We need a fruit peeling machine for cut-fruit shops and hotel kitchens. Their staff peel pineapple, melon, papaya and squash by hand all day, which is slow and hard on the wrists. It should be electric, stand on the floor, take one fruit at a time and be worked by one person. Plan on 200 a year.

Fruit is 110 to 170 mm across, up to 280 mm long and about 6 kg at most. Some ends are round and some are trimmed flat, and one setting should do for all of them. A full-length fruit should be peeled within 30 seconds, with no strips of skin left between cuts. A patch up to 80 mm across may stay at each end, because staff slice the ends off anyway. They need to set the peel anywhere from 2 to 4 mm thick. Reckon with 30 N of drag on the blade in tough squash, and with people leaning on the fruit with 150 N. Opening the machine for the next fruit should take one hand and no more than 20 N.

It gets 700 x 600 mm of floor, often sloping to a drain, and 1250 mm of height, also while loading. Two people must be able to move it, so 80 kg at most. It plugs into an ordinary 220 V, 50 Hz, 10 A socket. Kitchens reach 35 °C, and it will be running about two thirds of the time. Juice goes everywhere and they wash it by hand daily, so the electrics must stay dry. Nothing may move while it's open for washing, and it must never start by itself after a power cut or when it's closed again.

## Design

**What the fruit asks for**

The largest fruit, 170 mm across and 280 mm long, fills a cylinder of 6.4 litres, hence the 6 kg. At 85 mm radius, 30 N of drag needs 30 × 0.085 = 2.6 Nm. The blade must move in and out by 30 mm between the smallest and largest fruit, and further to reach the ends. Thirty seconds for a pass leaves no time for an idle return.

**Upright, with the fruit turning**

A horizontal lathe would make the operator hold 6 kg in the air with one hand while closing a centre with the other. Upright, the fruit sits on the chuck by its own weight. So a low base holds the drives, a closed column at its rear carries the knife feed and switchgear, and the spindle stands in front.

The cabinet is 304 sheet, 2 mm thick, folded and TIG welded. Thicker stock goes where threads, feet or stiffness need it. Four M12 levelling feet deal with the sloping floor.

**Holding the fruit with one hand**

Three sharpened prongs, 26 mm high, drive the fruit from below. An idling centre point holds its top. An air cylinder would need a supply that the shops may not have. On a round post, the arm could swing off the spindle's line. A size 25 profile rail guides the arm without letting it turn.

The moving holder is about 1.15 kg (0.55 kg of rail block, 0.6 kg of stainless arm), so it weighs 11 N and sinks when let go. It travels 448 − 84 = 364 mm. A fall from the top brings 11 × 0.364 = 4 J on to a polyurethane buffer. There is no latch: one hand holds the arm up while the other lifts the fruit, 6 kg at most, on to the prongs. If the arm slips, its point falls on the other hand, so a rail clamp, released at the handle, must lock the holder at any height; it costs some travel.

**One feed pitch, two directions**

One motor for spindle and feed would need a reversing gear, since the fruit must always turn into the blade while the knife goes up or down. Two worm gearmotors avoid that. Both are 7.5 to 1 and turn at 187 rpm. On a Tr24x5 screw the feed is 5 mm per turn of the fruit, or 187 / 60 × 5 = 15.6 mm/s, and the 400 mm stroke takes 26 s. With an idle return it would be 51 s, so one fruit is peeled upward and the next downward.

The blade is a loop of 13.5 mm radius, so 5 mm of feed leaves ridges of 5² / (8 × 13.5) = 0.23 mm.

With a belt feed, only a brake would keep the carriage from dropping without power. The screw's thread climbs at 4.2°, which holds by friction, and the feed motor has a brake. The 120 W spindle motor gives 120 / 19.6 = 6.1 Nm before gearbox losses, against 2.6 Nm needed.

**Following the skin**

A template would suit one shape of fruit. Instead, the knife arm swings on the carriage's guide sleeve, and a torsion spring presses it in. The 4.5 mm wire, wound 40° at assembly, gives about 5.3 Nm. Over a lever of about 250 mm that is 21 N at the knife, rising to an estimated 29 N at full swing.

A rounded shoe rides on the skin and the blade stands 3.5 mm beyond it. Sliding the blade under its clamp sets the depth. A stop screw holds the blade 33 mm from the axis, 8 mm clear of the 50 mm chuck.

The shoe's flanks slope at 30° and lead it on to the fruit. On a bracket no higher than the 40 mm arm they would end 59 mm from the axis, and a flat end wider than about 118 mm would meet its square edge. So the bracket is 72 mm high, and its flanks end 59 + 16 / tan 30° = 87 mm from the axis, beyond the largest fruit's 170 / 2 = 85 mm. It hangs 10 mm low on the arm. Parked at the bottom, it has 11 mm under a flat end, or 9 mm if the feed stops 2 mm early.

The spring's moment is taken by the lead screw and a 16 mm guide rod, 95 mm apart. The rod sees about 110 N and bends 0.7 mm at mid-height over its 588 mm span. That is harmless, because the shoe sets the depth from the skin.

**Juice on one side, mains on the other**

A full-height baffle splits the column. The screw and carriage are on the wet side, behind a wash cover with four wing nuts and a drain. The switchgear sits behind a screwed, foam-sealed cover.

Under the chuck, a collar hangs over a boss raised 6 mm from the deck, with a lip seal below. Where the screw passes the deck, a V-ring runs on a bearing pad that unbolts when worn.

A coded magnet in the wash cover holds a switch closed through the baffle. They are 7 mm apart, 8.5 mm at most as the cover floats, and the switch closes within 10 mm. Control is at 24 V, and each contactor holds itself in through its own contact, so a power cut, an open cover or Stop drops the latch and only a push on Up or Down restarts.

The motors draw 360 W and give 180 W, so at full load 180 W and the gearboxes' losses heat the base. Air enters by 40 floor slots and leaves by 16 louvres at the rear.

**Making 200 a year**

Dies and moulds aren't justified at this number.

- Sheet parts are laser cut, and the folded ones have bend radii of at least one thickness. The louvred rear is punched.
- Most bars and plates are laser cut, and those that hold a screw's thread are tapped.
- Most round parts are turned. The spindle's bearing seats stay out of welded pieces, because welding would distort them: the housing bolts under a welded boss.
- The carriage and rod flange are milled from 6061 aluminium.
- The guide sleeve is phosphor bronze and the splash collar acetal.
- The blade is 420 stainless, bent, hardened and ground.

The rail and block, bearings, gearmotors, screw and nut, feet, seals and electrics are bought.

**Order of assembly**

1. Weld the cabinet.
2. Build the carriage with its arm and spring, and put it in through the rear.
3. Fit the guide rod, pad and lead screw. Tighten each screw bearing with the carriage wound to that end, so that screw and rod line up.
4. Build the spindle in its housing on the bench, and bolt it under the deck.
5. Slide each gearmotor on to its shaft from below. Each hangs on its shaft with a torque arm, so nothing needs aligning.
6. Fit chuck, rail, holder and knife.
7. Fit and wire the switchgear, then close the covers and screw in the feet.

**Check against the brief**

- Length 280 mm: met. The raised point leaves 348 mm above the prongs, and the knife parked at the top leaves about 289 mm. That spares 68 mm for the clamp and 9 mm under the knife.
- 110 to 170 mm across at one setting: met by geometry for round ends and centred flat ones, as the shoe's flanks reach 87 mm from the axis and the largest fruit 85 mm. That leaves 2 mm for a flat-ended fruit of 170 mm set off centre; how one set further off climbs on is to be tested, and if it catches, the flanks must reach further.
- 30 s: met, 26 s.
- No strips of skin: met on geometry, to be tested on fruit.
- End patch 80 mm: about 70 mm by geometry; to be tested.
- Peel 2 to 4 mm: the blade slides for an estimated 1 to 5 mm; to be tested.
- 30 N of drag: the spindle has torque to spare. Drag also pushes the arm outward, which takes about 9 N of the knife's pressure on a 110 mm fruit and more near the ends; to be tested.
- 150 N of leaning: met in the holder's steel, whose tube sees 150 × 241 / 1047 = 35 MPa when pushed at the handle's end, and the point's 8 mm stem 150 × 30 / 50 = 90 MPa when pushed at its tip, against a yield of about 205 MPa. **Missed** in the point's bearings: that push puts 150 × 37.5 / 5 = 1.1 kN on the lower 688, rated at about 0.7 kN static, so they must stand further apart. Tipping isn't settled: sideways at the top of a full-length fruit, 150 × 0.767 = 115 Nm meets about 67 × 9.81 × 0.192 = 126 Nm. The centre of gravity must be worked out, and the feet may have to stand wider. How far the deck gives is to be tested.
- Opening force 20 N: 11 N of weight, plus the clamp's and the drag of the rail block's seals; to be tested.
- Floor and height: met without the guard. About 592 x 530 mm with the cord's bend, and 1093 mm with the handle up.
- 80 kg: estimated 67 kg without clamp and guard, to be weighed.
- Socket: met, 360 / 220 = 1.6 A before power factor, of 10 A.
- 35 °C at two thirds running: a rise of about 20 K is estimated; to be tested.
- Dry electrics: to be tested. Louvres and floor slots don't stop a jet from below, so unplug it and don't hose upward.
- No movement while open, no self-start: met by the circuit while every contact works, **missed** if one sticks. The interlock has one channel and no monitoring, so it must be tried after each wash. It needs a second channel, a monitoring safety relay and a second contactor in series.

Weak spots, all still open:

- Climbing on to a flat end, the shoe lifts the fruit with 21 / tan 30° = 36 N, rising to 25 / tan 30° = 43 N on one 170 mm wide, where the arm is about half swung, and friction adds to it. That is more than the holder and a light fruit weigh, so a hand stays on the handle until the knife is on. The rail clamp must do this instead.
- Knife and slot have no guard, and the gap under the arm closes to about 9 mm at the slot's lower end. They need a clear, interlocked guard, which must fit the floor space and still open with one hand within 20 N.
- If a limit switch sticks, the feed stalls on its solid stop until the motor's thermal cut-out trips. The rod must be checked afterwards. A second switch at each end must cut the feed before it reaches the stop.

I have yet to draw the clamp, the guard, the second channel and the second end switches into the model that follows, and all four hold up its release, as do the point's bearings and the tipping. Still to be worked out are the clamp's grip on a wet rail and its release at the handle, the guard's shape and hinge, and a circuit in which one safety relay watches both the wash cover and the guard, with room for it beside the contactors.

design.py (build123d, millimetres) builds the pieces and their assembly, and ends with product, the parts list, where each made piece names the folder of its shop programs. Its other words: bodies: what moves as one, the first standing still; joins: how the copies of a body hold; joints: a tree, each at 0 in the pose drawn; stops: copies that meet at the end of a range; couples: gears, screws, belts and cables; followers: pushed along until they touch; springs: their two ends; cables: drawn only; order: each copy with the way it comes from, and how far; show: about six seconds of the product at work; carries: the load of its use; yearly: how many are made in a year; spec: the ratings, loads, sizes and flows of such a product. Part 1 of 2:

FILE: design.py
"""Single-station fruit peeling machine. x runs from the rear to the front, z up from the floor."""
from math import acos, cos, degrees, radians, sin, tan

from build123d import *


# Sheet and plate; each is bent to an inside radius of its thickness
sheet, strip, plate, bar = 2, 3, 4, 6

# Base
base_l, base_w, base_z, deck_z = 570, 445, 90, 365
bevel_w, bevel_h = 25, 30
foot_x, foot_y = 37, 192
foot_bar_w, foot_bar_z = 60, 94
cover_ys = (-130, 0, 130)
vent_w, vent_l, vent_pitch, vent_count = 5, 120, 12, 20  # air comes in by the floor
louvre_l, louvre_w, louvre_h, louvre_web = 100, 16, 8, 6  # it leaves at the rear, under hoods that shed the wash water
louvre_y, louvre_z, louvre_count = 94, 248, (2, 8)
louvre_pitch = (louvre_l + louvre_web, louvre_w + louvre_web)
data_l, data_h, data_t, data_z, data_ys = 120, 75, 2, 298, (-127, 0)
plug_x, plug_y, plug_t, plug_angle = 396, 156, 30, -25
gland_x, gland_z, gland_hole, grommet_hole = 400, 230, 16.5, 25
deck_grommets = ((232, 140), (130, 90))
spindle_x = 445

# Column
col_d, col_w, col_bevel, top_z = 260, 390, 14, 1005
col_h = top_z - plate - deck_z
wall_x = col_d - sheet
col_lip, lip_y, lip_zs = 25, 180, (405, 660, 961)
cover_margin, drain_w, drain_h = 11, 60, 12
foam_w, foam_t, spacer_d, spacer_t = 20, 3, 9, 2  # the spacers leave the foam squeezed by a third
feed_y = -130
slot_w, slot_l, slot_z = 60, 570, 689  # the opening inside the trim
trim_w, trim_back, trim_t = 10, 2, 1.5
button_y, button_zs, button_hole = 136, (930, 870, 810), 22.3  # IEC 60947-5-1 panel hole
legend_w, legend_h, legend_t, button_collar_t = 34, 29, 0.5, 5
button_terminals = ((0, -5, -40), (0, 5, -40))
baffle_y, baffle_lip, wet_lip_y, dry_lip_y = -50, 48, -37, -13  # its lip carries both rear covers

# Interlock (ISO 14119): a coded magnet inside the wash cover holds a switch closed through the baffle
guard_l, guard_w, guard_t, guard_body_l, guard_ear_t = 88, 25, 13, 64, 3
guard_z, guard_pitch, guard_stud_d = 683, 78, 4
guard_gap = 7  # face to face; the cover floats 1.5 on its studs, and the switch is sure to close at 10
guard_y, magnet_y = (baffle_y + sheet / 2 + i * (guard_gap + guard_w) / 2 for i in (1, -1))
guard_zs = (guard_z - guard_pitch / 2, guard_z + guard_pitch / 2)
guard_terminals = ((8, 0, guard_t), (-8, 0, guard_t))

# Holder on a size 25 profile rail
rail_w, rail_h, rail_z, rail_l, rail_pitch = 23, 22, 550, 448, 60
rail_end, rail_counterbore, nipple_x = 15, 9, 29
rail_zs = [rail_z + rail_l - rail_end - i * rail_pitch for i in range(8)]
block_l, block_h, block_flange, block_holes = 84, 36, (70, 58), (57, 45)  # four M8 threads
holder_z = rail_z + block_l / 2
holder_x, holder_w, holder_h = col_d + block_h, 72, 60
holder_lift = rail_l - block_l
stop_y, stop_w, stop_h, stop_t, stop_pitch = 40, 30, 12, 25, 16
buffer_x, buffer_y, buffer_size = 16, 31, (18, 12, 20)  # under the block's steel flange; a fall from the top squeezes it by 6
stop_z = holder_z - block_flange[1] / 2 - buffer_size[2] - stop_h / 2
rail_holes = [(0, z) for z in rail_zs] + [(stop_y + i * stop_pitch / 2, stop_z) for i in (-1, 1)]
tube_d, tube_wall, elbow_r = 32, 1.5, 48
handle_d, handle_l, handle_angle = 22, 163, 51
tube_l = spindle_x - elbow_r - holder_x - plate
nose_l, point_d, point_l = 17, 14, 30  # at rest the tip is 10 above the chuck
nose_relief, point_bearing_w, bond = (14, 13), 5, 0.03

# Spindle and chuck; they turn anticlockwise seen from above, into the blade
spindle_d = 20
boss_d, boss_h = 58, 6
boss_flange_d, boss_flange_t, boss_bore, boss_pcd = 92, 10, 50.3, 76
boss_z, boss_top = deck_z - sheet - boss_flange_t, deck_z + boss_h
housing_d, housing_spigot, housing_flange_t, housing_z = 54, 50, 8, 284
o_ring, o_ring_z, o_groove = (47, 2), 362, 2.65
bearing_d, bearing_ring, deck_bearing_w, bearing_zs, end_play = 42, 27, 12, (290, 348), 0.3  # two sealed 6004
spacer_bore, bore_clip_d, bore_clip_t, bore_groove = 37, 44.5, 1.75, 2  # DIN 472 groove
collar_d, collar_h, collar_z = 65, 16, 369
sleeve_d, sleeve_neck, sleeve_z, sleeve_bore_l = 30, 28, 373, 55
chuck_d, chuck_z, disc_hole = 50, 487, 10
chuck_screw_z, chuck_screw_angle = 397, -20
prong_w, prong_h, prong_angles, prong_bevel, prong_land = 12, 26, (75, 195, 315), 30, 0.2
spindle_collar_d, seal_d, seal_w, flat_l = 25, 35, 7, 12

# Drives: a size 030 worm gearmotor hangs on each shaft, and its torque arm is bolted to a channel
gear_z, gear_face, gear_centres, hollow_d, hollow_l = 245, 29, 30, 14, 63
hollow_top, shaft_z = gear_z + hollow_l / 2, gear_z - hollow_l / 2 + 2  # the shafts end 2 short, so that their screws clamp
end_washer_d = 24
key_w, key_l, key_depth, key_z, end_thread = 5, 30, 3, 258, 18  # DIN 6885 A
torque_arm, eye_l, eye_z = 85, 14, gear_z + 24
motor_box, motor_terminals = (30, 120, 0), [(0, y, -25) for y in range(-20, 21, 8)]
channel_z, channel_l, channel_w, channel_web, channel_slot = eye_z + eye_l, 380, 40, 24, 3
channel_h = deck_z - sheet - channel_z
flange_pitch, flange_t, flange_h = 90, 11, 33.3  # UCFL203
ring_d, ring_l, ring_screw_z, ring_screw_angles = 29.6, 31, 28.8, (0, 120)

# Knife feed
screw_x, rod_x = 95, 190
screw_d, lead, journal_d, screw_top, thread_zs = 24, 5, 17, 1041, (400, 995)  # Tr24x5: 5 mm of feed a turn of the fruit
pad_w, pad_l, pad_t, pad_bore, pad_thread = 40, 116, 25, 19, 14.5
pad_track, pad_cord, pad_groove_w, pad_groove_h = (109, 31), 2, 3, 1.5  # an O-ring round all three holes, squeezed by a quarter
rod_d, rod_l, rod_seat = 16, 614, 14
socket_bore, socket_spigot = 16.1, 12  # a short seat, so that the rod finds its own line
rod_flange_t, rod_flange_h, rod_flange_pitch, rod_boss_d = 12, 19, 38, 25
rod_play, rod_thread, socket_d, collar_screw_z = 0.06, 12, 30, 8
stroke, overrun = 400, 7  # a switch opens 4 before each end, the feed coasts 2 to 5, and a solid stop stands beyond
carriage_z, carriage_t = 500, 20
nut_d, nut_l, nut_flange_d, nut_flange_t, nut_pcd = 36, 32, 58, 8, 47
guide_seat, guide_d, guide_head, guide_head_d = 20, 22, 6, 30
guide_tip, clip_d, clip_groove, clip_play = 4, 19, 1.3, 0.1  # DIN 471 groove
switch_hole, roller_d, roller_tip, switch_lift, switch_travel = 12.5, 10, 27, 2, 4  # it opens after 0.5
switch_terminals = ((-9, -15, -26), (-9, 15, -26))
wing, ramp_h, ramp_angle = baffle_y - feed_y - roller_tip + switch_lift, 2.5, 30
ramp_l = ramp_h / tan(radians(ramp_angle))
switch_zs = (carriage_z + ramp_l, carriage_z + carriage_t - ramp_l + stroke)

# Knife arm, measured along the arm (u) and across it (v) from the guide rod
arm_z, arm_h, arm_angle, arm_swing = 450, 40, 2.5, 20
arm_l, arm_bolt_u = 234, 213
arm_tail, hub_d, hub_neck, post_d, post_u, outer_post_u = 60, 36, 25, 16, -48, -32
post_l, post_grip, stop_screw_l = 80, 0.02, 35  # the stop screw holds the blade clear of the chuck
arm_v = hub_d / 2 + bar
hub_l = carriage_z - 0.3 - (arm_z - arm_h / 2)
bracket_u, corner_u, head_angle, shoe_l = 163, 238, 75, 61
bracket_h, bracket_drop = 72, 10  # the shoe's flanks reach past a flat end of 170, and it hangs low to park under one
shoe_r, shoe_flank, shoe_land, shoe_bevel = 12, 30, 0.5, 30  # the nose follows the blade's loop, and its flanks lead on to the fruit
head_w, head_h, head_start, head_l, head_bolt = 25, 32, 5, 47, 31
head_relief = (11, 19)  # the flanges stay behind the shoe's flanks
blade_t, blade_r, blade_bend = 0.8, 13.5, 1.6
blade_gap, blade_land, edge_angle = 1, 0.01, 30  # the honed edge stands close behind the shoe
blade_bevel = (blade_t - blade_land) / tan(radians(edge_angle))
blade_reach, tab_xs, tab_gap = 3.5, (-36, -3), 8.4  # beyond the shoe: an even cut of 2.4 on fruit of 170; it slides for 1 to 5
clamp_l, clamp_h = 24, 21
wire_d, hook_u, hook_r, hook_l = 4.5, 45, 9, 11  # the spring presses the knife on with 21 to 29 N, and the cut's drag takes 9 of that
coil_pitch, coil_turns, spring_leg, spring_preload = 4.7, 5, 52, 40
coil_r = (hub_d - wire_d) / 2
coil_angle = 360 * coil_turns + degrees(acos((coil_r + (post_d + wire_d) / 2) / post_u)) - 90

# Switchgear on two 35 mm rails (IEC 60715), clear of the rail screws
din_y, din_zs, din_l, din_t, din_studs = 98, (600, 710), 140, 1, 124
earth_y, earth_z, stud_l, stud_foot, lug_t = 90, 500, 10, 0.8, 1
block_y, breaker_y, supply_y, contactor_ys = 130, 90, 58, (122, 74)
BLOCK, BREAKER, SUPPLY, CONTACTOR = (40, 44, 43, 5), (36, 80, 71, 2), (22.5, 90, 100, 2), (45, 58, 61, 5)  # width, height, depth, poles
terminal_d, terminal_l, terminal_pitch = 4, 3, 8

# Fasteners, by thread size
CLEAR = {4: 4.5, 5: 5.5, 6: 6.6, 8: 9, 10: 11, 12: 13.5}
HEXAGON = {4: (7, 2.8, 3.2), 5: (8, 3.5, 4.7), 6: (10, 4, 5.2), 8: (13, 5.3, 6.8), 10: (16, 6.4, 8.4), 12: (18, 7.5, 10.8)}  # flats, head, nut
SOCKET = {4: (7, 3), 5: (8.5, 4), 6: (10, 5), 8: (13, 6)}  # head, key
CLINCH = (6.4, 8.7, 2)  # M5: shank, body, height
clinch_stud_d, clinch_stud_l = 5, 12
washer_t, stud_washer_t, set_screw_l, chuck_screw_l = 1.6, 1, 8, 8

ON = (Align.CENTER, Align.CENTER, Align.MIN)
UNDER = (Align.CENTER, Align.CENTER, Align.MAX)
FRONT, REAR, LEFT, RIGHT, DOWN = Rot(0, 90, 0), Rot(0, -90, 0), Rot(90, 0, 0), Rot(-90, 0, 0), Rot(180, 0, 0)


def polar(r, angle):
    return r * cos(radians(angle)), r * sin(radians(angle))


def grid(dx, dy):
    return [(i * dx / 2, j * dy / 2) for i in (-1, 1) for j in (-1, 1)]


def mirrored(half):
    """A symmetric outline from its half at negative x."""
    return half + [(-x, y) for x, y in reversed(half)]


def folded(points, t, r=None):
    """Section of a folded sheet; the points run clockwise along its outer face."""
    with BuildSketch() as section:
        with BuildLine():
            FilletPolyline(*points, radius=(r or t) + t)
            offset(amount=t, side=Side.RIGHT)
        make_face()
    return section.sketch


def turned(*profile):
    """A round piece from its half section, as (diameter, z)."""
    with BuildPart() as part:
        with BuildSketch(Plane.XZ):
            Polygon(*[(d / 2, z) for d, z in profile], align=None)
        revolve(axis=Axis.Z)
    return part.part


def bush(bore, d, length, edge=0):
    with BuildPart() as part:
        Cylinder(d / 2, length, align=ON)
        Cylinder(bore / 2, length, align=ON, mode=Mode.SUBTRACT)
        if edge:
            chamfer(part.edges().filter_by(GeomType.CIRCLE), edge)
    return part.part


def side_hole(d, z):
    """A hole from the axis out along +x."""
    return Pos(0, 0, z) * FRONT * Solid.make_cylinder(d / 2, 30)


def flat(x, z0, z1):
    """What a flat at x takes off a shaft."""
    return Pos(x, -15, z0) * Solid.make_box(5, 30, z1 - z0)


base_section = mirrored([(-base_w / 2, base_z - deck_z), (-base_w / 2, -bevel_h), (bevel_w - base_w / 2, 0)])
col_section = mirrored([(-col_w / 2, 0), (-col_w / 2, col_d - col_bevel), (col_bevel - col_w / 2, col_d)])
PLAN = Plane(origin=(0, 0, 0), x_dir=(0, -1, 0), z_dir=(0, 0, 1))  # across the machine, then toward its front
flange_ys = (-flange_pitch / 2, flange_pitch / 2)
nut_holes = [polar(nut_pcd / 2, a) for a in (45, 135, 225, 315)]
posts = [tuple(Vector(u, v).rotate(Axis.Z, a))[:2] for u, v, a in
         ((post_u, 0, arm_angle), (outer_post_u, arm_v + post_d / 2, arm_angle - arm_swing))]
lip_holes = [(y, z) for y in (lip_y, dry_lip_y) for z in lip_zs]
lip_studs = [(y, z) for y in (-lip_y, wet_lip_y) for z in lip_zs[::2]]
boss_holes = [polar(boss_pcd / 2, a) for a in (45, 135, 225, 315)]
torque_eyes = ((screw_x + torque_arm, feed_y), (spindle_x - torque_arm, 0))
cover_screws = [(x, y) for x in (foot_x, base_l - foot_x) for y in cover_ys]
feet = [(base_l / 2 + x, y) for x, y in grid(base_l - 2 * foot_x, 2 * foot_y)]


# ---------------------------------------------------------------- cabinet

def make_base_shell():
    with BuildPart() as part:
        with BuildSketch(Plane.YZ.offset(sheet)):
            add(folded(base_section, sheet))
        extrude(amount=base_l - 2 * sheet)
        with BuildSketch():
            with Locations((spindle_x, 0)):
                Circle(boss_d / 2 + 0.15)
            with Locations((screw_x, feed_y)):
                Circle(pad_bore / 2 + 1)
                with Locations(*[(0, y) for y in flange_ys]):
                    Circle(CLEAR[10] / 2)
            with Locations((rod_x, feed_y)):
                Circle(socket_spigot / 2 + 0.1)
            with Locations(*deck_grommets):
                Circle(grommet_hole / 2)
        extrude(amount=-sheet, mode=Mode.SUBTRACT)
        with Locations(Pos(gland_x, base_w / 2, gland_z - deck_z) * RIGHT):
            Hole(gland_hole / 2, sheet)
    return part.part


def make_base_end():  # its welded edge is left square
    with BuildPart() as part:
        with BuildSketch() as outline:
            Polygon(*base_section[::-1], align=None)
            fillet(outline.vertices().sort_by(Axis.Y)[2:], 2 * sheet)
        extrude(amount=sheet)
    return part.part


def make_base_rear():  # its louvres stand outward and open downward
    with BuildPart() as hood:
        with BuildSketch(Plane.YZ):
            Polygon((louvre_w / 2, 0), (-louvre_w / 2, 0), (-louvre_w / 2, -louvre_h), align=None)
        extrude(amount=louvre_l / 2, both=True)
        with BuildSketch(Plane.XZ):
            Polygon(*mirrored([(-louvre_l / 2, 0), (louvre_h - louvre_l / 2, -louvre_h)]), align=None)
        extrude(amount=louvre_w, both=True, mode=Mode.INTERSECT)
    with BuildPart() as part:
        add(make_base_end())
        with Locations((louvre_y, louvre_z - deck_z)), GridLocations(*louvre_pitch, *louvre_count):
            add(hood.part)
            with Locations((0, 0, sheet)):
                add(hood.part, mode=Mode.SUBTRACT)
    return part.part


def make_foot_bar():
    with BuildPart() as part:
        with BuildSketch():
            with Locations((sheet + foot_bar_w / 2 - foot_x, 0)):
                Rectangle(foot_bar_w, base_w - 2 * sheet)
        extrude(amount=bar)
        with Locations((0, -foot_y), (0, foot_y)):
            Hole(CLEAR[12] / 2)
        with Locations(*[(0, y) for y in cover_ys]):
            Hole(5 / 2)
    return part.part


def make_bottom_cover():
    with BuildPart() as part:
        with BuildSketch() as outline:
            with Locations((base_l / 2, 0)):
                Rectangle(base_l - 2 * sheet - 4, base_w - 2 * sheet - 4)
            with Locations((base_l / 2, 0)), Locations(*grid(base_l, base_w)):
                Rectangle(2 * (foot_bar_w - 2), 2 * foot_bar_w, mode=Mode.SUBTRACT)
            fillet(outline.vertices(), 4)
            with Locations(*cover_screws):
                Circle(CLEAR[6] / 2, mode=Mode.SUBTRACT)
            with Locations((base_l / 2, 0)), GridLocations(vent_pitch, vent_l + 40, vent_count, 2):
                SlotOverall(vent_l, vent_w, rotation=90, mode=Mode.SUBTRACT)
        extrude(amount=sheet)
    return part.part


def make_channel():  # stiffens the deck and takes a torque arm
    lip = channel_web - channel_w
    with BuildPart() as part:
        with BuildSketch(Plane.XZ):
            add(folded([(lip, channel_h), (channel_web, channel_h), (channel_web, 0), (lip, 0)], strip))
        extrude(amount=channel_l / 2, both=True)
        with BuildSketch():
            with Locations(*[(0, y) for _, y in torque_eyes]):
                SlotCenterToCenter(channel_slot, CLEAR[8])
        extrude(amount=strip, mode=Mode.SUBTRACT)
    return part.part


def make_data_plate():
    with BuildPart() as part:
        with BuildSketch():
            RectangleRounded(data_l, data_h, 2)
        extrude(amount=data_t)
    return part.part


def make_column():
    lips = (col_lip - col_w / 2, 0), (col_w / 2 - col_lip, 0)
    with BuildPart() as part:
        with BuildSketch(PLAN):
            add(folded([lips[0], *col_section, lips[1]], sheet))
        extrude(amount=col_h)
        with BuildSketch(Plane.YZ.offset(col_d)):
            with Locations((feed_y, slot_z - deck_z)):
                SlotOverall(slot_l + 2 * trim_back, slot_w + 2 * trim_back, rotation=90)
            with Locations(*[(button_y, z - deck_z) for z in button_zs]):
                Circle(button_hole / 2)
            with Locations(*[(y, z - deck_z) for y, z in rail_holes]):
                Circle(7 / 2)
        extrude(amount=-sheet, mode=Mode.SUBTRACT)
        with Locations(*[Pos(0, y, z - deck_z) * REAR for y, z in lip_holes[:3]]):
            Hole(CLINCH[0] / 2, sheet)
        with Locations(*[Pos(0, y, z - deck_z) * REAR for y, z in lip_studs[:2]]):
            Hole(clinch_stud_d / 2, sheet)
    return part.part


def make_column_top():  # its welded edge is left square
    with BuildPart() as part:
        with BuildSketch(PLAN) as outline:
            Polygon(*col_section[::-1], align=None)
            fillet(outline.vertices(), 2 * sheet)
        extrude(amount=plate)
        with Locations((screw_x, feed_y)):
            Hole(screw_d / 2 + 1)
            with Locations(*[(0, y) for y in flange_ys]):
                Hole(CLEAR[10] / 2)
        with Locations((rod_x, feed_y)):
            Hole(rod_d / 2 + 1)
            with GridLocations(0, rod_flange_pitch, 1, 2):
                Hole(4 / 2)
    return part.part


cover_h = top_z - deck_z + foam_w  # the covers lap over the base


def cover(fixings, hole_d):
    """A rear cover that reaches just past its fixings on both sides."""
    ys = [y for y, _ in fixings]
    with BuildPart() as part:
        with BuildSketch():
            with Locations((min(ys) - cover_margin, -foam_w)):
                RectangleRounded(max(ys) - min(ys) + 2 * cover_margin, cover_h, 3, align=Align.MIN)
            with Locations(*[(y, z - deck_z) for y, z in fixings]):
                Circle(hole_d / 2, mode=Mode.SUBTRACT)
        extrude(amount=sheet)
    return part.part


def make_rear_cover():  # shuts in the switchgear
    return cover(lip_holes, CLEAR[6])


def make_wash_cover():  # comes off by hand for washing out the wet side, which stops both motors
    with BuildPart() as part:
        add(cover(lip_studs, 8))
        with BuildSketch():
            with Locations((feed_y, drain_h / 2 - 1)):
                SlotOverall(drain_w, drain_h)
            with Locations(*[(magnet_y, z - deck_z) for z in guard_zs]):
                Circle(guard_stud_d / 2)
        extrude(amount=sheet, mode=Mode.SUBTRACT)
    return part.part


def make_baffle():  # keeps juice off the switchgear
    with BuildPart() as part:
        with BuildSketch():
            add(folded([(wall_x, baffle_y), (0, baffle_y), (0, baffle_y + baffle_lip)], sheet))
        extrude(amount=col_h)
        with Locations(*[Pos(screw_x, baffle_y, z - deck_z) * LEFT for z in switch_zs]):
            Hole(switch_hole / 2, sheet)
        with Locations(*[Pos(0, y, z - deck_z) * REAR for y, z in lip_holes[3:]]):
            Hole(CLINCH[0] / 2, sheet)
        with Locations(*[Pos(0, y, z - deck_z) * REAR for y, z in lip_studs[2:]]):
            Hole(clinch_stud_d / 2, sheet)
        with Locations(*[Pos(0, guard_y, z - deck_z) * REAR for z in guard_zs]):
            Hole(guard_stud_d / 2, sheet)
    return part.part


def make_rail_bar():  # bolted through the rail holes while it is welded
    with BuildPart() as part:
        with BuildSketch():
            with Locations((0, -12)):
                Rectangle(30, rail_zs[0] - stop_z + 24, align=(Align.CENTER, Align.MIN))
            Rectangle(stop_y + stop_w / 2 + 3, 24, align=(Align.MIN, Align.CENTER))
        extrude(amount=bar)
        with Locations(*[(y, z - stop_z) for y, z in rail_holes]):
            Hole(6 / 2)
    return part.part


def make_top_stop():
    with BuildPart() as part:
        with BuildSketch() as outline:
            Rectangle(rail_h + 1, 38, align=(Align.MIN, Align.CENTER))
            fillet(outline.vertices().sort_by(Axis.X)[2:], 6)
        extrude(amount=plate)
    return part.part


def make_bottom_stop():
    with BuildPart() as part:
        Box(stop_h, stop_w, stop_t, align=ON)
        with GridLocations(0, stop_pitch, 1, 2):
            Hole(CLEAR[6] / 2)
    return part.part


# ---------------------------------------------------------------- holder

def make_holder_plate():
    with BuildPart() as part:
        with BuildSketch():
            RectangleRounded(holder_w, holder_h, 2)
        extrude(amount=plate)
        with Locations(*grid(*block_holes)):
            Hole(CLEAR[8] / 2)
        Hole(CLEAR[6] / 2)  # vents the tube
    return part.part


def make_holder_tube():
    return bush(tube_d - 2 * tube_wall, tube_d, tube_l)


def make_handle():
    with BuildPart() as part:
        with Locations((0, 0, -tube_d / 4)):
            add(bush(handle_d - 2 * tube_wall, handle_d, handle_l + tube_d / 4))
        with Locations(Pos(0, 0, -tube_d / 2) * FRONT):  # saddle for the elbow
            Cylinder(tube_d / 2, tube_d, mode=Mode.SUBTRACT)
    return part.part


def make_handle_cap():
    with BuildPart() as part:
        Cylinder(handle_d / 2, sheet, align=ON)
    return part.part


def make_nose():  # two sealed 688 bearings are bonded in its seat
    (relief_d, relief_l), seat, spigot = nose_relief, 2 * point_bearing_w, tube_d - 2 * tube_wall - 1
    return turned((17, 0), (tube_d - 2, 0), (tube_d, 1), (tube_d, nose_l), (spigot, nose_l), (spigot, nose_l + 3), (0, nose_l + 3),
                  (0, relief_l), (relief_d, relief_l), (relief_d, seat), (16 + bond, seat), (16 + bond, 0.5))

def make_centre_point():  # its stem is bonded in the 688 bearings
    seat = 2 * point_bearing_w
    return turned((0, -point_l), (0.6, -point_l), (point_d, -6), (point_d, -1), (10, -1), (10, 0), (8 - bond, 0), (8 - bond, seat),
                  (7, seat + 0.5), (0, seat + 0.5))


# ---------------------------------------------------------------- spindle and chuck

def make_deck_boss():  # welded into the deck; it has no fit, and its flange lies underneath
    top = boss_top - boss_z
    with BuildPart() as part:
        add(turned((boss_bore + 1.5, 0), (boss_flange_d, 0), (boss_flange_d, boss_flange_t), (boss_d, boss_flange_t), (boss_d, top - 0.5),
                   (boss_d - 1, top), (boss_bore, top), (boss_bore, 2)))
        with Locations(*boss_holes):
            Hole(6 / 2)
    return part.part

def make_bearing_housing(grooved=True):  # both bearings slide into one bore; it is bolted on after all welding
    bore, flange, shoulder = bearing_d + 0.01, boss_z - housing_flange_t, bearing_zs[1] + deck_bearing_w + end_play
    outline = ((bore + 1, housing_z), (housing_d, housing_z), (housing_d, flange), (boss_flange_d, flange), (boss_flange_d, boss_z),
               (housing_spigot, boss_z), (housing_spigot, boss_top - 1), (housing_spigot - 1, boss_top), (seal_d + 1, boss_top),
               (seal_d, boss_top - 0.5), (seal_d, boss_top - seal_w), (32, boss_top - seal_w), (32, shoulder), (bore, shoulder), (bore, housing_z + 1))
    with BuildPart() as part:
        add(turned(*[(d, z - housing_z) for d, z in outline]))
        with Locations(*boss_holes):
            Hole(CLEAR[6] / 2)
        if grooved:
            with Locations((0, 0, bearing_zs[0] - housing_z)):
                Cylinder(bore_clip_d / 2, bore_groove, align=UNDER, mode=Mode.SUBTRACT)
            with Locations((0, 0, o_ring_z - o_groove / 2 - housing_z)):
                add(bush(o_ring[0], boss_d, o_groove), mode=Mode.SUBTRACT)
    return part.part


def make_bearing_spacer():  # between the outer rings
    return bush(spacer_bore, bearing_d - 0.2, bearing_zs[1] - bearing_zs[0] - deck_bearing_w - 0.1)


def make_key():
    with BuildPart() as part:
        with BuildSketch(Plane.YZ.offset(hollow_d / 2 - key_depth)):
            with Locations((0, key_z - shaft_z)):
                SlotOverall(key_l, key_w, rotation=90)
        extrude(amount=key_w)
    return part.part


def make_end_washer():  # thick, as it spans the hollow shaft's bore
    return bush(CLEAR[6], end_washer_d, plate)


def keyed_shaft(*outline):
    """A shaft from its outline above the gearbox, with the keyed and tapped end that the gearmotor hangs on."""
    end = hollow_d - 0.02
    with BuildPart() as part:
        add(turned((0, 0), (end - 1, 0), (end, 0.5), *[(d, z - shaft_z) for d, z in ((end, hollow_top), *outline)]))
        add(make_key(), mode=Mode.SUBTRACT)
        with Locations(DOWN):
            Hole(6 / 2, end_thread)
            Hole(5 / 2, end_thread + 3)
    return part.part


spindle_flat = (spindle_d / 2 - 1, chuck_screw_z - shaft_z)  # from the axis, middle


def make_spindle():
    (low, high), w, top = bearing_zs, deck_bearing_w, sleeve_z + sleeve_bore_l
    seat, nose, collar = spindle_d + 0.01, spindle_d - 0.05, spindle_collar_d
    x, z = spindle_flat
    with BuildPart() as part:
        add(keyed_shaft((nose - 1, hollow_top), (nose, hollow_top + 0.5), (nose, low - 1), (seat, low), (seat, low + w), (collar, low + w),
                        (collar, high), (seat, high), (seat, high + w), (nose, high + w + 1), (nose, top - 2), (nose - 1.5, top), (0, top)))
        add(flat(x, z - flat_l / 2, z + flat_l / 2), mode=Mode.SUBTRACT)
    return part.part


def make_chuck_sleeve():  # its neck is knurled for the splash collar
    step, top = collar_z + collar_h - sleeve_z, chuck_z - sheet - sleeve_z
    with BuildPart() as part:
        add(turned((spindle_d + 1, 0), (sleeve_neck - 1, 0), (sleeve_neck + 0.1, 0.5), (sleeve_neck + 0.1, step), (sleeve_d, step), (sleeve_d, top),
                   (disc_hole - 0.2, top), (disc_hole - 0.2, top + sheet), (0, top + sheet),
                   (0, sleeve_bore_l), (spindle_d, sleeve_bore_l), (spindle_d, 0.5)))
        add(side_hole(5, chuck_screw_z - sleeve_z), mode=Mode.SUBTRACT)
    return part.part


def make_chuck_disc():
    return bush(disc_hole, chuck_d, sheet)


prong_edge = ((1.5, prong_h), (prong_w, 1.5))


def make_prong():
    a, b = (Vector(*p, prong_land) for p in prong_edge)
    face = Plane(origin=a, x_dir=b - a, z_dir=Vector(0, 0, 1).rotate(Axis(a, b - a), -prong_bevel))
    with BuildPart() as part:
        with BuildSketch():
            Polygon((0, 0), (prong_w, 0), *prong_edge[::-1], (0, prong_h), align=None)
        extrude(amount=sheet)
        split(bisect_by=face, keep=Keep.BOTTOM)
    return part.part


def make_splash_collar():
    skirt = sleeve_z - collar_z  # hangs over the deck boss
    return turned((boss_d + 2, 0), (collar_d, 0), (collar_d, collar_h - 0.5), (collar_d - 1, collar_h), (sleeve_neck, collar_h),
                  (sleeve_neck, skirt), (boss_d + 2, skirt))


# ---------------------------------------------------------------- knife feed

def make_bearing_pad():  # a V-ring runs on its top, so it unbolts for renewal: the lower bearing's bolts clamp it on the deck
    with BuildPart() as part:
        Box(pad_w, pad_l, pad_t, align=ON)
        Hole(pad_bore / 2)
        with Locations(*[Pos(0, y) * DOWN for y in flange_ys]):
            Hole(10 / 2, pad_thread)
            Hole(8.5 / 2, pad_thread + 2.5)
        with BuildSketch():
            SlotOverall(*[size + pad_groove_w for size in pad_track], rotation=90)
            SlotOverall(*[size - pad_groove_w for size in pad_track], rotation=90, mode=Mode.SUBTRACT)
        extrude(amount=pad_groove_h, mode=Mode.SUBTRACT)
    return part.part


def make_lead_screw():  # longer than the lathe, so it is bought with its ends machined
    (low, high), d = thread_zs, journal_d - 0.03
    return keyed_shaft((d - 0.6, hollow_top), (d, hollow_top + 1), (d, low), (screw_d - 4, low), (screw_d, low + 2), (screw_d, high - 2),
                       (screw_d - 4, high), (d, high), (d, screw_top - 1), (d - 2, screw_top), (0, screw_top))


def make_lead_nut():  # bought with the screw
    with BuildPart() as part:
        add(turned((screw_d, -nut_l), (nut_d - 1, -nut_l), (nut_d - 0.2, 0.4 - nut_l), (nut_d - 0.2, 0), (nut_flange_d, 0),
                   (nut_flange_d, nut_flange_t - 0.5), (nut_flange_d - 1, nut_flange_t), (screw_d, nut_flange_t)))
        with Locations(*nut_holes):
            Hole(CLEAR[5] / 2, nut_flange_t)
    return part.part


def make_guide_rod():
    with BuildPart() as part:
        Cylinder((rod_d - rod_play) / 2, rod_l, align=UNDER)
        Hole(5 / 2, rod_thread)
        Hole(4.2 / 2, rod_thread + 4)
    return part.part


socket_l = arm_z - arm_h / 2 - guide_head - overrun - deck_z
collar_l = top_z - plate - (carriage_z + carriage_t + guide_tip + stroke + overrun)


def make_rod_socket():  # its spigot places it in the deck; also the carriage's lower stop
    floor = socket_l - rod_seat
    return turned((0, -1.5), (socket_spigot, -1.5), (socket_spigot, 0), (socket_d, 0), (socket_d, socket_l - 0.5), (socket_d - 1, socket_l),
                  (socket_bore + 1, socket_l), (socket_bore, socket_l - 0.5), (socket_bore, floor), (0, floor))


def make_stop_collar():  # the carriage's upper stop; it bears against the column top
    with BuildPart() as part:
        add(bush(rod_d, socket_d, collar_l, 0.5))
        add(side_hole(6, collar_screw_z), mode=Mode.SUBTRACT)
    return part.part


def make_rod_flange():
    with BuildPart() as part:
        with BuildSketch() as outline:
            Polygon(*mirrored([(-5, 25), (-14, 9), (-14, -9), (-5, -25)]), align=None)
            fillet(outline.vertices(), 3)
        extrude(amount=rod_flange_t)
        Cylinder(rod_boss_d / 2, rod_flange_h, align=ON)
        Cylinder(rod_d / 2, rod_seat, align=ON, mode=Mode.SUBTRACT)
        Cone(rod_d / 2 + 0.5, rod_d / 2, 0.5, align=ON, mode=Mode.SUBTRACT)
        Hole(CLEAR[5] / 2)
        with GridLocations(0, rod_flange_pitch, 1, 2):
            Hole(CLEAR[4] / 2)
    return part.part


def make_carriage():  # the ramps on its wing press the limit switches
    rear, side = screw_x - rod_x - 30, nut_flange_d / 2
    with BuildPart() as part:
        with BuildSketch() as outline:
            Polygon((rear, -side), (20, -side), (20, side), (-20, wing), (rear, wing), align=None)
            fillet(outline.vertices(), 6)
        extrude(amount=carriage_t)
        with BuildSketch(Plane.YZ):
            Polygon((wing - ramp_h, 0), (wing, 0), (wing, ramp_l), align=None)
            Polygon((wing, carriage_t - ramp_l), (wing, carriage_t), (wing - ramp_h, carriage_t), align=None)
        extrude(amount=rear, mode=Mode.SUBTRACT)
        Hole(guide_seat / 2)
        with Locations(*posts):
            Hole((post_d - post_grip) / 2)
        with Locations((screw_x - rod_x, 0)):
            Hole(nut_d / 2)
            with Locations(*nut_holes):
                Hole(5 / 2)
    return part.part


def make_guide_sleeve(grooved=True):  # slides on the rod, and is the arm's pivot
    step = carriage_z - arm_z + arm_h / 2
    top = step + carriage_t + guide_tip
    with BuildPart() as part:
        add(turned((rod_d, -guide_head), (guide_head_d, -guide_head), (guide_head_d, 0), (guide_d - 0.08, 0), (guide_d - 0.08, step),
                   (guide_seat + 0.04, step), (guide_seat + 0.04, top - 1), (guide_seat - 0.6, top), (rod_d + 0.6, top), (rod_d, top - 0.3)))
        if grooved:
            with Locations((0, 0, step + carriage_t + clip_play)):
                add(bush(clip_d, guide_d, clip_groove), mode=Mode.SUBTRACT)
    return part.part


# ---------------------------------------------------------------- knife

def make_arm_hub():
    return turned((guide_d, 0), (hub_d, 0), (hub_d, arm_h), (hub_neck, arm_h), (hub_neck, hub_l), (guide_d, hub_l))


def make_knife_arm():
    with BuildPart() as part:
        with BuildSketch():
            with Locations((-arm_tail, 0)):
                RectangleRounded(arm_tail + arm_l, arm_h, 2, align=(Align.MIN, Align.CENTER))
        extrude(amount=bar)
        with Locations((arm_bolt_u, 0)):
            Hole(CLEAR[8] / 2)
        with Locations((post_u, 0)):  # stop screw
            Hole(6 / 2)
    return part.part


def make_arm_spring():
    """Wound right-handed; the knife's load winds it tighter."""
    with BuildPart() as part:
        with BuildLine() as path:
            FilletPolyline((hook_u, coil_r, -hook_r - hook_l), (hook_u, coil_r, 0), (0, coil_r, 0), radius=hook_r)
        with BuildSketch(Plane(origin=path.line @ 0, z_dir=(0, 0, 1))):
            Circle(wire_d / 2)
        sweep()
        rise = coil_pitch * coil_angle / 360
        ring = wire_d + 0.1
        with Locations((0, 0, -ring / 2)):
            add(bush(2 * coil_r - ring, 2 * coil_r + ring, rise + ring))
        with Locations(Rot(0, 0, coil_angle) * Pos(0, coil_r, rise) * REAR):
            Cylinder(wire_d / 2, spring_leg, align=ON)
    return part.part


shoe_apex = shoe_l - shoe_r + shoe_r / sin(radians(shoe_flank))


def make_knife_bracket(ground=True):
    """Its round nose is the shoe, bevelled so that it lies flat on the skin."""
    leg = Plane.XZ.rotated((0, 0, head_angle))
    with BuildPart() as part:
        with BuildSketch():
            add(folded([polar(shoe_apex, head_angle), (0, 0), (bracket_u - corner_u, 0)], strip))
        extrude(amount=bracket_h / 2, both=True)
        with BuildSketch(leg) as nose:
            Polygon((shoe_apex, 0), *[Vector(shoe_apex, 0) - Vector(polar(150, a)) for a in (-shoe_flank, shoe_flank)], align=None)
            fillet(nose.vertices().sort_by(Axis.X)[-1], shoe_r)
        extrude(amount=corner_u - bracket_u, both=True, mode=Mode.INTERSECT)
        if ground:
            inside = part.faces().filter_by(leg).sort_by(Axis(leg.origin, leg.z_dir))[0]
            rim, depth = inside.edges().sort_by(Axis(leg.origin, leg.x_dir))[-3:], strip - shoe_land
            chamfer(rim, depth * tan(radians(shoe_bevel)), depth, reference=inside)
        with Locations(Pos(arm_bolt_u - corner_u, 0, bracket_drop) * LEFT):
            Hole(CLEAR[8] / 2, strip)
        with Locations(Rot(0, 0, head_angle) * Pos(head_bolt, 0) * LEFT):  # for the blade's screw and its key
            Hole(SOCKET[8][0] / 2 + 0.5, strip)
    return part.part


def make_knife_head():
    with BuildPart() as part:
        with BuildSketch(Plane.YZ.offset(head_start)):
            add(folded([(0, -head_h / 2), (-head_w, -head_h / 2), (-head_w, head_h / 2), (0, head_h / 2)], sheet))
        extrude(amount=head_l)
        with BuildSketch():
            with Locations((head_start + head_l, 0)):
                Polygon((0, 0), (-head_relief[0], 0), (0, -head_relief[1]), align=None)
        extrude(amount=head_h, both=True, mode=Mode.SUBTRACT)
        with Locations(Pos(head_bolt, -head_w) * LEFT):
            Hole(CLEAR[8] / 2, sheet)
    return part.part


blade_centre = shoe_l + blade_reach - blade_r
blade_back = blade_bend + blade_t
blade_w = head_w - sheet - blade_back - blade_gap


def make_blade(ground=True):
    """A loop about y, its edge toward the shoe. Each leg has a tab; the bolt passes between them, so that the depth of cut can be set."""
    start, end = tab_xs
    with BuildPart() as part:
        with BuildSketch(Plane.XZ.offset(-blade_back)):
            with BuildLine():
                Line((start, blade_r), (0, blade_r))
                ThreePointArc((0, blade_r), (blade_r, 0), (0, -blade_r))
                Line((0, -blade_r), (start, -blade_r))
                offset(amount=blade_t, side=Side.RIGHT)
            make_face()
        extrude(amount=-blade_w)
        with BuildSketch(Plane.YZ.offset(start)):
            add(folded([(0, tab_gap / 2), (0, blade_r), (blade_back + 1, blade_r)], blade_t, blade_bend))
            mirror(about=Plane.XZ)
        extrude(amount=end - start)
        if ground:
            with Locations(Pos(0, blade_back + blade_w - blade_bevel) * RIGHT):
                Cone(blade_r - blade_t, blade_r - blade_land, blade_bevel, align=ON, mode=Mode.SUBTRACT)
    return part.part


def make_blade_clamp():  # presses both tabs on the head
    with BuildPart() as part:
        with BuildSketch():
            RectangleRounded(clamp_l, clamp_h, 2)
        extrude(amount=strip)
        Hole(CLEAR[8] / 2)
    return part.part


# ---------------------------------------------------------------- bought fasteners

def hexagon(flats, height):
    with BuildPart() as part:
        with BuildSketch():
            RegularPolygon(flats / 2, 6, major_radius=False)
        extrude(amount=height)
    return part.part


def make_bolt(d, length):
    with BuildPart() as part:
        add(hexagon(*HEXAGON[d][:2]))
        Cylinder(d / 2, length, align=UNDER)
    return part.part


def make_nut(d, flats=None, height=None):
    with BuildPart() as part:
        add(hexagon(flats or HEXAGON[d][0], height or HEXAGON[d][2]))
        Hole(d / 2)
    return part.part


def make_cap_screw(d, length):
    head, key = SOCKET[d]
    with BuildPart() as part:
        add(turned((0, -length), (d, -length), (d, 0), (head, 0), (head, d * 0.9), (head - d * 0.2, d), (0, d)))
        with Locations((0, 0, d * 0.45)):
            add(hexagon(key, d), mode=Mode.SUBTRACT)
    return part.part


def make_button_screw(length):  # M5
    with BuildPart() as part:
        add(turned((0, -length), (5, -length), (5, 0), (9.5, 0), (9.5, 0.4), (7.5, 1.8), (4, 2.75), (0, 2.75)))
        with Locations((0, 0, 1)):
            add(hexagon(3, 2), mode=Mode.SUBTRACT)
    return part.part


def make_set_screw():  # M6
    with BuildPart() as part:
        add(turned((0, -set_screw_l), (4.8, -set_screw_l), (6, 0.6 - set_screw_l), (6, 0), (0, 0)))
        with Locations((0, 0, -3)):
            add(hexagon(3, 3), mode=Mode.SUBTRACT)
    return part.part


def make_clinch_nut():
    shank, body, height = CLINCH
    return turned((5, -0.9), (shank, -0.9), (shank, 0), (body, 0), (body, height), (5, height))


def make_clinch_stud(d=clinch_stud_d):
    return turned((0, 0), (d, 0), (d, clinch_stud_l - 0.6), (d - 1.2, clinch_stud_l), (0, clinch_stud_l))


def make_wing_nut():  # M5
    with BuildPart() as part:
        add(turned((0, 0), (10, 0), (8, 6.5), (0, 6.5)))
        with BuildSketch(Plane.YZ):
            Polygon(*mirrored([(-4, 2.3), (-9.5, 6), (-12.5, 11.5), (-8.5, 13), (-3.5, 6.5)])[::-1], align=None)
        extrude(amount=1, both=True)
        Hole(5 / 2)
    return part.part


def make_locknut(d, collar, height):
    with BuildPart() as part:
        add(make_nut(d))
        add(bush(d, collar, height))
    return part.part


def make_circlip(bore, d, t):
    with BuildPart() as part:
        add(bush(bore, d, t))
        Box(d, 2, 2 * t, align=(Align.MIN, Align.CENTER, Align.CENTER), mode=Mode.SUBTRACT)
    return part.part


def make_weld_stud():
    return turned((0, 0), (6.5, 0), (6.5, stud_foot), (5, stud_foot), (5, stud_l), (0, stud_l))


def make_dowel():
    return turned((0, 0), (post_d - 3.2, 0), (post_d, 1.6), (post_d, post_l - 1.6), (post_d - 3.2, post_l), (0, post_l))


# ---------------------------------------------------------------- bought units

def make_foot_pad():
    return turned((0, 0), (88, 0), (88, 5), (84, 9), (0, 9))


def make_foot():
    with BuildPart() as part:
        with BuildSketch(Plane.XZ):
            with BuildLine():
                Polyline((12, 26), (6, 26), (6, 120), (0, 120), (0, 9), (34, 9), (34, 12), (30, 13))
                RadiusArc((30, 13), (12, 26), -26)
            make_face()
        revolve(axis=Axis.Z)
        with Locations((0, 0, 26)):
            add(hexagon(18, 10))
    return part.part


def make_slot_trim():
    with BuildPart() as part:
        with BuildSketch(Plane.XY.offset(-sheet - trim_t)):
            SlotOverall(slot_l + 2 * trim_w, slot_w + 2 * trim_w, rotation=90)
            SlotOverall(slot_l, slot_w, rotation=90, mode=Mode.SUBTRACT)
        extrude(amount=sheet + 2 * trim_t)
        fillet(part.edges().group_by(Axis.Z)[-1], 1)
        with BuildSketch():
            Rectangle(2 * slot_w, 2 * slot_l)
            SlotOverall(slot_l + 2 * trim_back, slot_w + 2 * trim_back, rotation=90, mode=Mode.SUBTRACT)
        extrude(amount=-sheet, mode=Mode.SUBTRACT)
    return part.part


rail_section = mirrored([(-rail_w / 2, 0), (-rail_w / 2, 5), (-8.5, 8), (-8.5, 13), (-rail_w / 2, 16), (-rail_w / 2, 19), (-8.5, rail_h)])


def make_rail():
    with BuildPart() as part:
        with BuildSketch(PLAN):
            Polygon(*rail_section[::-1], align=None)
        extrude(amount=rail_l)
        with Locations(*[Pos(rail_h, 0, z - rail_z) * FRONT for z in rail_zs]):
            CounterBoreHole(7 / 2, 11 / 2, rail_counterbore)
    return part.part


def make_rail_block():
    with BuildPart() as part:
        for width, low, high, length in ((48, 5.5, block_h - 1, block_l), (block_flange[0], 12, block_h, block_flange[1])):
            with Locations(((low + high) / 2, 0)):
                Box(high - low, width, length)
        with BuildSketch(PLAN):
            Polygon(*rail_section[::-1], align=None)
            offset(amount=0.05, kind=Kind.INTERSECTION)
        extrude(amount=block_l, both=True, mode=Mode.SUBTRACT)
        with Locations(*[Pos(block_h, y, z) * FRONT for y, z in grid(*block_holes)]):
            Hole(8 / 2, 12)
        with Locations((nipple_x, 0, block_l / 2)):
            Hole(6 / 2, 7)
    return part.part


def make_grease_nipple():
    with BuildPart() as part:
        add(turned((0, -5), (6, -5), (6, 5), (4, 7), (4, 9), (6.5, 10.5), (6.5, 12), (4, 14), (0, 14)))
        add(hexagon(7, 4))
    return part.part


def make_elbow():
    with BuildPart() as part:
        with BuildSketch():
            with Locations((elbow_r, 0)):
                Circle(tube_d / 2)
                Circle(tube_d / 2 - tube_wall, mode=Mode.SUBTRACT)
        revolve(axis=Axis((0, 0, 0), (0, -1, 0)), revolution_arc=90)
    return part.part


def make_flange_housing():
    with BuildPart() as part:
        with BuildSketch() as outline:
            Polygon((0, -77), (33, 0), (0, 77), (-33, 0), align=None)
            fillet(outline.vertices().sort_by(Axis.Y)[::3], 13)
            fillet(outline.vertices().sort_by(Axis.X)[::5], 30)
        extrude(amount=flange_t)
        add(turned((0, 0), (59, 0), (59, flange_t), (56, 14), (54, 24), (51, 25.5), (0, 25.5)))
        with Locations(Rot(0, 0, 215) * Pos(0, 0, 20) * FRONT):  # grease nipple
            Cylinder(3, 32, align=ON)
        Hole(30 / 2)
        with Locations(*[(0, y) for y in flange_ys]):
            Hole(12 / 2)
    return part.part


def make_flange_ring():
    with BuildPart() as part:
        with Locations((0, 0, flange_h - ring_l)):
            add(bush(journal_d, ring_d, ring_l, 0.3))
        for angle in ring_screw_angles:
            add(Rot(0, 0, angle) * side_hole(6, ring_screw_z), mode=Mode.SUBTRACT)
    return part.part

def make_gearmotor(length, terminals):  # its torque arm and the rubber bush in the arm's eye are drawn as one with it
    with BuildPart() as part:
        Box(80, 80, 2 * gear_face)
        with Locations(Pos(-gear_centres, -40) * RIGHT):  # worm and motor
            Cylinder(27, 95, align=ON)
            with Locations((0, 0, 95)):
                Cylinder(45, length, align=ON)
        with Locations(motor_box):  # sealed terminal box with the capacitor; its lead entries face down
            Box(42, 60, 50)
            with Locations(*motor_terminals[:terminals]):
                Cylinder(terminal_d / 2, terminal_l, align=UNDER)
        with BuildSketch(Plane.XY.offset(gear_face)):
            Circle(38)
            Rectangle(torque_arm, 30, align=(Align.MIN, Align.CENTER))
        extrude(amount=plate)
        with Locations((torque_arm, 0, eye_z - gear_z)):
            Cylinder(15, eye_l, align=ON)
            Hole(8.2 / 2)
        Hole(25.2 / 2)
    return part.part


def make_hollow_shaft():
    with BuildPart() as part:
        Cylinder(25 / 2, hollow_l)
        Hole(hollow_d / 2)
        Box(hollow_d / 2 + 2.3, key_w + 0.02, hollow_l, align=(Align.MIN, Align.CENTER, Align.CENTER), mode=Mode.SUBTRACT)
    return part.part


def make_limit_switch():  # its M12 neck is set in the baffle between two nuts
    with BuildPart() as part:
        with Locations((0, 0, -7)):
            Box(18, 49, 24, align=UNDER)
            Cylinder(12 / 2, 16, align=ON)
        with Locations(*[Pos(p) * REAR for p in switch_terminals]):
            Cylinder(terminal_d / 2, terminal_l, align=ON)
        Hole(4.1, 10)
    return part.part

def make_plunger():
    with BuildPart() as part:
        with Locations((0, 0, roller_tip - roller_d / 2)):
            Cylinder(4, roller_tip, align=UNDER)
            Cylinder(roller_d / 2, 4, rotation=(0, 90, 0))
    return part.part


def make_guard_unit(terminals=()):  # the cover's switch and its magnet have one housing; they face each other with a long edge
    with BuildPart() as part:
        Box(guard_l, guard_w, guard_ear_t, align=ON)
        Box(guard_body_l, guard_w, guard_t, align=ON)
        with GridLocations(guard_pitch, 0, 2, 1):
            Hole(CLEAR[guard_stud_d] / 2)
        if terminals:
            with Locations(*terminals):
                Cylinder(terminal_d / 2, terminal_l, align=ON)
    return part.part


def make_button():
    back, bezel = button_terminals[0][2], legend_t + button_collar_t
    with BuildPart() as part:
        add(turned((0, back), (20, back), (20, -12), (22, -12), (22, bezel), (29, bezel), (29, 11.5), (27, 13), (23.4, 13), (23.4, 7), (0, 7)))
        with Locations(*button_terminals):
            Cylinder(terminal_d / 2, terminal_l, align=UNDER)
    return part.part


def make_button_cap():
    return turned((0, 9.5), (23.2, 9.5), (23.2, 13), (22, 13.5), (0, 13.5))


def make_legend_plate():
    with BuildPart() as part:
        with BuildSketch():
            RectangleRounded(legend_w, legend_h, 3, align=(Align.CENTER, Align.MIN))
            Rectangle(legend_w, 4, align=(Align.CENTER, Align.MIN))
            Circle(legend_w / 2)
            Circle(button_hole / 2, mode=Mode.SUBTRACT)
        extrude(amount=legend_t)
    return part.part


def make_din_rail():
    with BuildPart() as part:
        with BuildSketch(Plane.XZ):
            Polygon(*mirrored([(-13.5, 0), (-13.5, 6.5), (-17.5, 6.5), (-17.5, 7.5), (-12.5, 7.5), (-12.5, din_t)])[::-1], align=None)
        extrude(amount=din_l / 2, both=True)
        with GridLocations(0, din_studs, 1, 2):
            Hole(7 / 2)
    return part.part


def din_terminals(width, height, depth, poles):
    """An upper and a lower screw terminal for each pole."""
    return [[(row * (height / 2 - 6), terminal_pitch * (pole - (poles - 1) / 2), depth) for row in (1, -1)] for pole in range(poles)]


def make_din_device(width, height, depth, poles):
    with BuildPart() as part:
        with Locations((0, 0, 4)):
            Box(height, width, depth - 4, align=ON)
            Box(32, width, 3.5, align=ON, mode=Mode.SUBTRACT)
        with Locations((0, 0, 6.5)):
            Box(35, width, 1, align=ON, mode=Mode.SUBTRACT)
        with Locations(*sum(din_terminals(width, height, depth, poles), [])):
            Cylinder(terminal_d / 2, terminal_l, align=ON)
    return part.part


def make_shaft_seal():
    return turned((spindle_d + 4, 0), (seal_d, 0), (seal_d, seal_w), (spindle_d + 4, seal_w), (spindle_d - 0.1, 5), (spindle_d - 0.1, 4))


def make_v_ring():  # stretched on the journal; it turns with the screw and throws juice off
    bore = journal_d - 0.6
    return turned((bore, 1.5), (21, 1.5), (24, 0), (25.5, 0), (22, 2.2), (25, 2.2), (24, 4.5), (bore, 4.5))


def make_o_ring():
    with BuildPart() as part:
        Torus(sum(o_ring) / 2, o_ring[1] / 2)
    return part.part


def make_pad_o_ring():  # as it lies in the pad's oval groove
    track = SlotOverall(*pad_track, rotation=90).wire()
    with BuildPart() as part:
        with BuildSketch(Plane(origin=track @ 0, z_dir=track % 0)):
            Circle(pad_cord / 2)
        sweep(path=track)
    return part.part


def make_cover_seal():  # strips round the dry side
    width = lip_y - dry_lip_y
    with BuildPart() as part:
        with BuildSketch():
            with Locations((dry_lip_y + width / 2, cover_h / 2 - foam_w)):
                Rectangle(width + foam_w, cover_h)
                Rectangle(width - foam_w, cover_h - 2 * foam_w, mode=Mode.SUBTRACT)
            with Locations(*[(y, z - deck_z) for y, z in lip_holes]):
                Circle(spacer_d / 2, mode=Mode.SUBTRACT)
        extrude(amount=foam_t)
    return part.part


def make_buffer():
    with BuildPart() as part:
        Box(*buffer_size, align=ON)
    return part.part


def make_grommet():
    return turned((17, -sheet - 2), (28, -sheet - 2), (28, -sheet), (grommet_hole, -sheet), (grommet_hole, 0), (31, 0), (31, 2), (17, 2))


def make_gland():
    with BuildPart() as part:
        add(turned((0, -8), (16, -8), (16, 0), (15.2, 0), (15.2, 5.5), (21.2, 5.5), (21.2, 20), (15.2, 25), (0, 25)))
        add(hexagon(19, 3.5))
        Hole(8 / 2)
    return part.part


def make_plug():  # GB 1002: two slanted flat pins and a longer one for earth
    with BuildPart() as part:
        add(turned((0, 0), (13, 0), (17, 18), (32, 26), (37, 36), (37, 50), (0, 50)))
        Box(plug_t, 40, 50, align=ON, mode=Mode.INTERSECT)
        with Locations((-10.3, 0, 50)):
            Box(6.4, 1.5, 21, align=ON)
        with Locations(*[Rot(0, 0, a) * Pos(7.9, 0, 50) for a in (-60, 60)]):
            Box(1.5, 6.4, 18, align=ON)
    return part.part


# ---------------------------------------------------------------- places

def on_front(x, y, z):
    """A flat piece standing across the machine, its thickness toward the front."""
    return Plane.YZ.offset(x).location * Pos(y, z)


def on_din_rail(y, row=0):
    return Pos(wall_x, y, din_zs[row]) * REAR


def set_screw_at(radius, z):
    return Pos(radius + set_screw_l, 0, z) * FRONT


arm_at = Pos(rod_x, feed_y, arm_z) * Rot(0, 0, arm_angle)
bracket_at = arm_at * Pos(corner_u, arm_v, -bracket_drop)
head_at = bracket_at * Rot(0, 0, head_angle)
knife_nut_ats = arm_at * Pos(arm_bolt_u, hub_d / 2), head_at * Pos(head_bolt, -head_w)
blade_clamp_at = head_at * Pos(head_bolt, sheet + blade_t - head_w) * RIGHT
spring_at = arm_at * Pos(0, 0, arm_h / 2 + wire_d / 2 + 0.5)
elbow_at = Pos(spindle_x - elbow_r, 0, holder_z - elbow_r)
handle_at = elbow_at * Rot(0, 90 - handle_angle, 0) * Pos(0, 0, elbow_r + tube_d / 2)
nose_at = Pos(spindle_x, 0, holder_z - elbow_r - nose_l)
spindle_at = Pos(spindle_x, 0) * Rot(0, 0, chuck_screw_angle)
screw_at = Pos(screw_x, feed_y) * Rot(0, 0, -10)
stop_collar_at = Pos(rod_x, feed_y, top_z - plate - collar_l) * Rot(0, 0, 130)
switch_ats = [Pos(screw_x, baffle_y, z) * LEFT for z in switch_zs]
guard_at, magnet_at = Pos(sheet, guard_y, guard_z) * FRONT, Pos(0, magnet_y, guard_z) * FRONT
guard_stud_ats = [at * Pos(i * guard_pitch / 2, 0) for at in (guard_at, magnet_at) for i in (-1, 1)]
button_ats = [on_front(col_d, button_y, z) for z in button_zs]
flange_bolts = [Pos(screw_x, feed_y + y, top_z) for y in flange_ys]
under_deck = Pos(0, 0, deck_z - sheet) * DOWN
ring_ats = screw_at * under_deck, screw_at * Pos(0, 0, top_z)
ring_screw_ats = [at * Rot(0, 0, a) * set_screw_at(journal_d / 2, ring_screw_z) for at in ring_ats for a in ring_screw_angles]
feed_motor_at, spindle_motor_at = Pos(screw_x, feed_y, gear_z), Pos(spindle_x, 0, gear_z) * Rot(0, 0, 180)
shaft_ats = screw_at, spindle_at
end_ats = [at * Pos(0, 0, hollow_top - hollow_l) * DOWN for at in shaft_ats]
housing_screw_ats = [Pos(spindle_x + x, y, boss_z - housing_flange_t) * DOWN for x, y in boss_holes]
stud_ats = [Pos(wall_x, y, z) * REAR for y, z in [(din_y + i * din_studs / 2, z) for z in din_zs for i in (-1, 1)] + [(earth_y, earth_z)]]
stud_washer_ats = [at * Pos(0, 0, din_t) for at in stud_ats[:-1]] + [stud_ats[-1] * Pos(0, 0, stud_foot + lug_t)]
cover_x = -spacer_t - sheet
plug_at = Pos(plug_x, plug_y, deck_z + plug_t / 2) * Rot(0, 0, plug_angle) * FRONT

if __name__ == "__main__":
    set_screw, nut5, nut8, washer8 = make_set_screw(), make_nut(5), make_nut(8), bush(8.4, 16, washer_t)
    channel, foot_bar, data_plate, prong = make_channel(), make_foot_bar(), make_data_plate(), make_prong()
    foot, pad, nut12, housing, screw_ring = make_foot(), make_foot_pad(), make_nut(12), make_flange_housing(), make_flange_ring()
    bolt8, bolt10, nut10, grommet, stud = make_bolt(8, 16), make_bolt(10, 30), make_locknut(10, 15, 11.4), make_grommet(), make_weld_stud()
    screw4, screw5, screw6, rail_screw = make_cap_screw(4, 20), make_cap_screw(5, 20), make_cap_screw(6, 16), make_cap_screw(6, 25)
    button, cap, legend, cover_screw = make_button(), make_button_cap(), make_legend_plate(), make_button_screw(12)
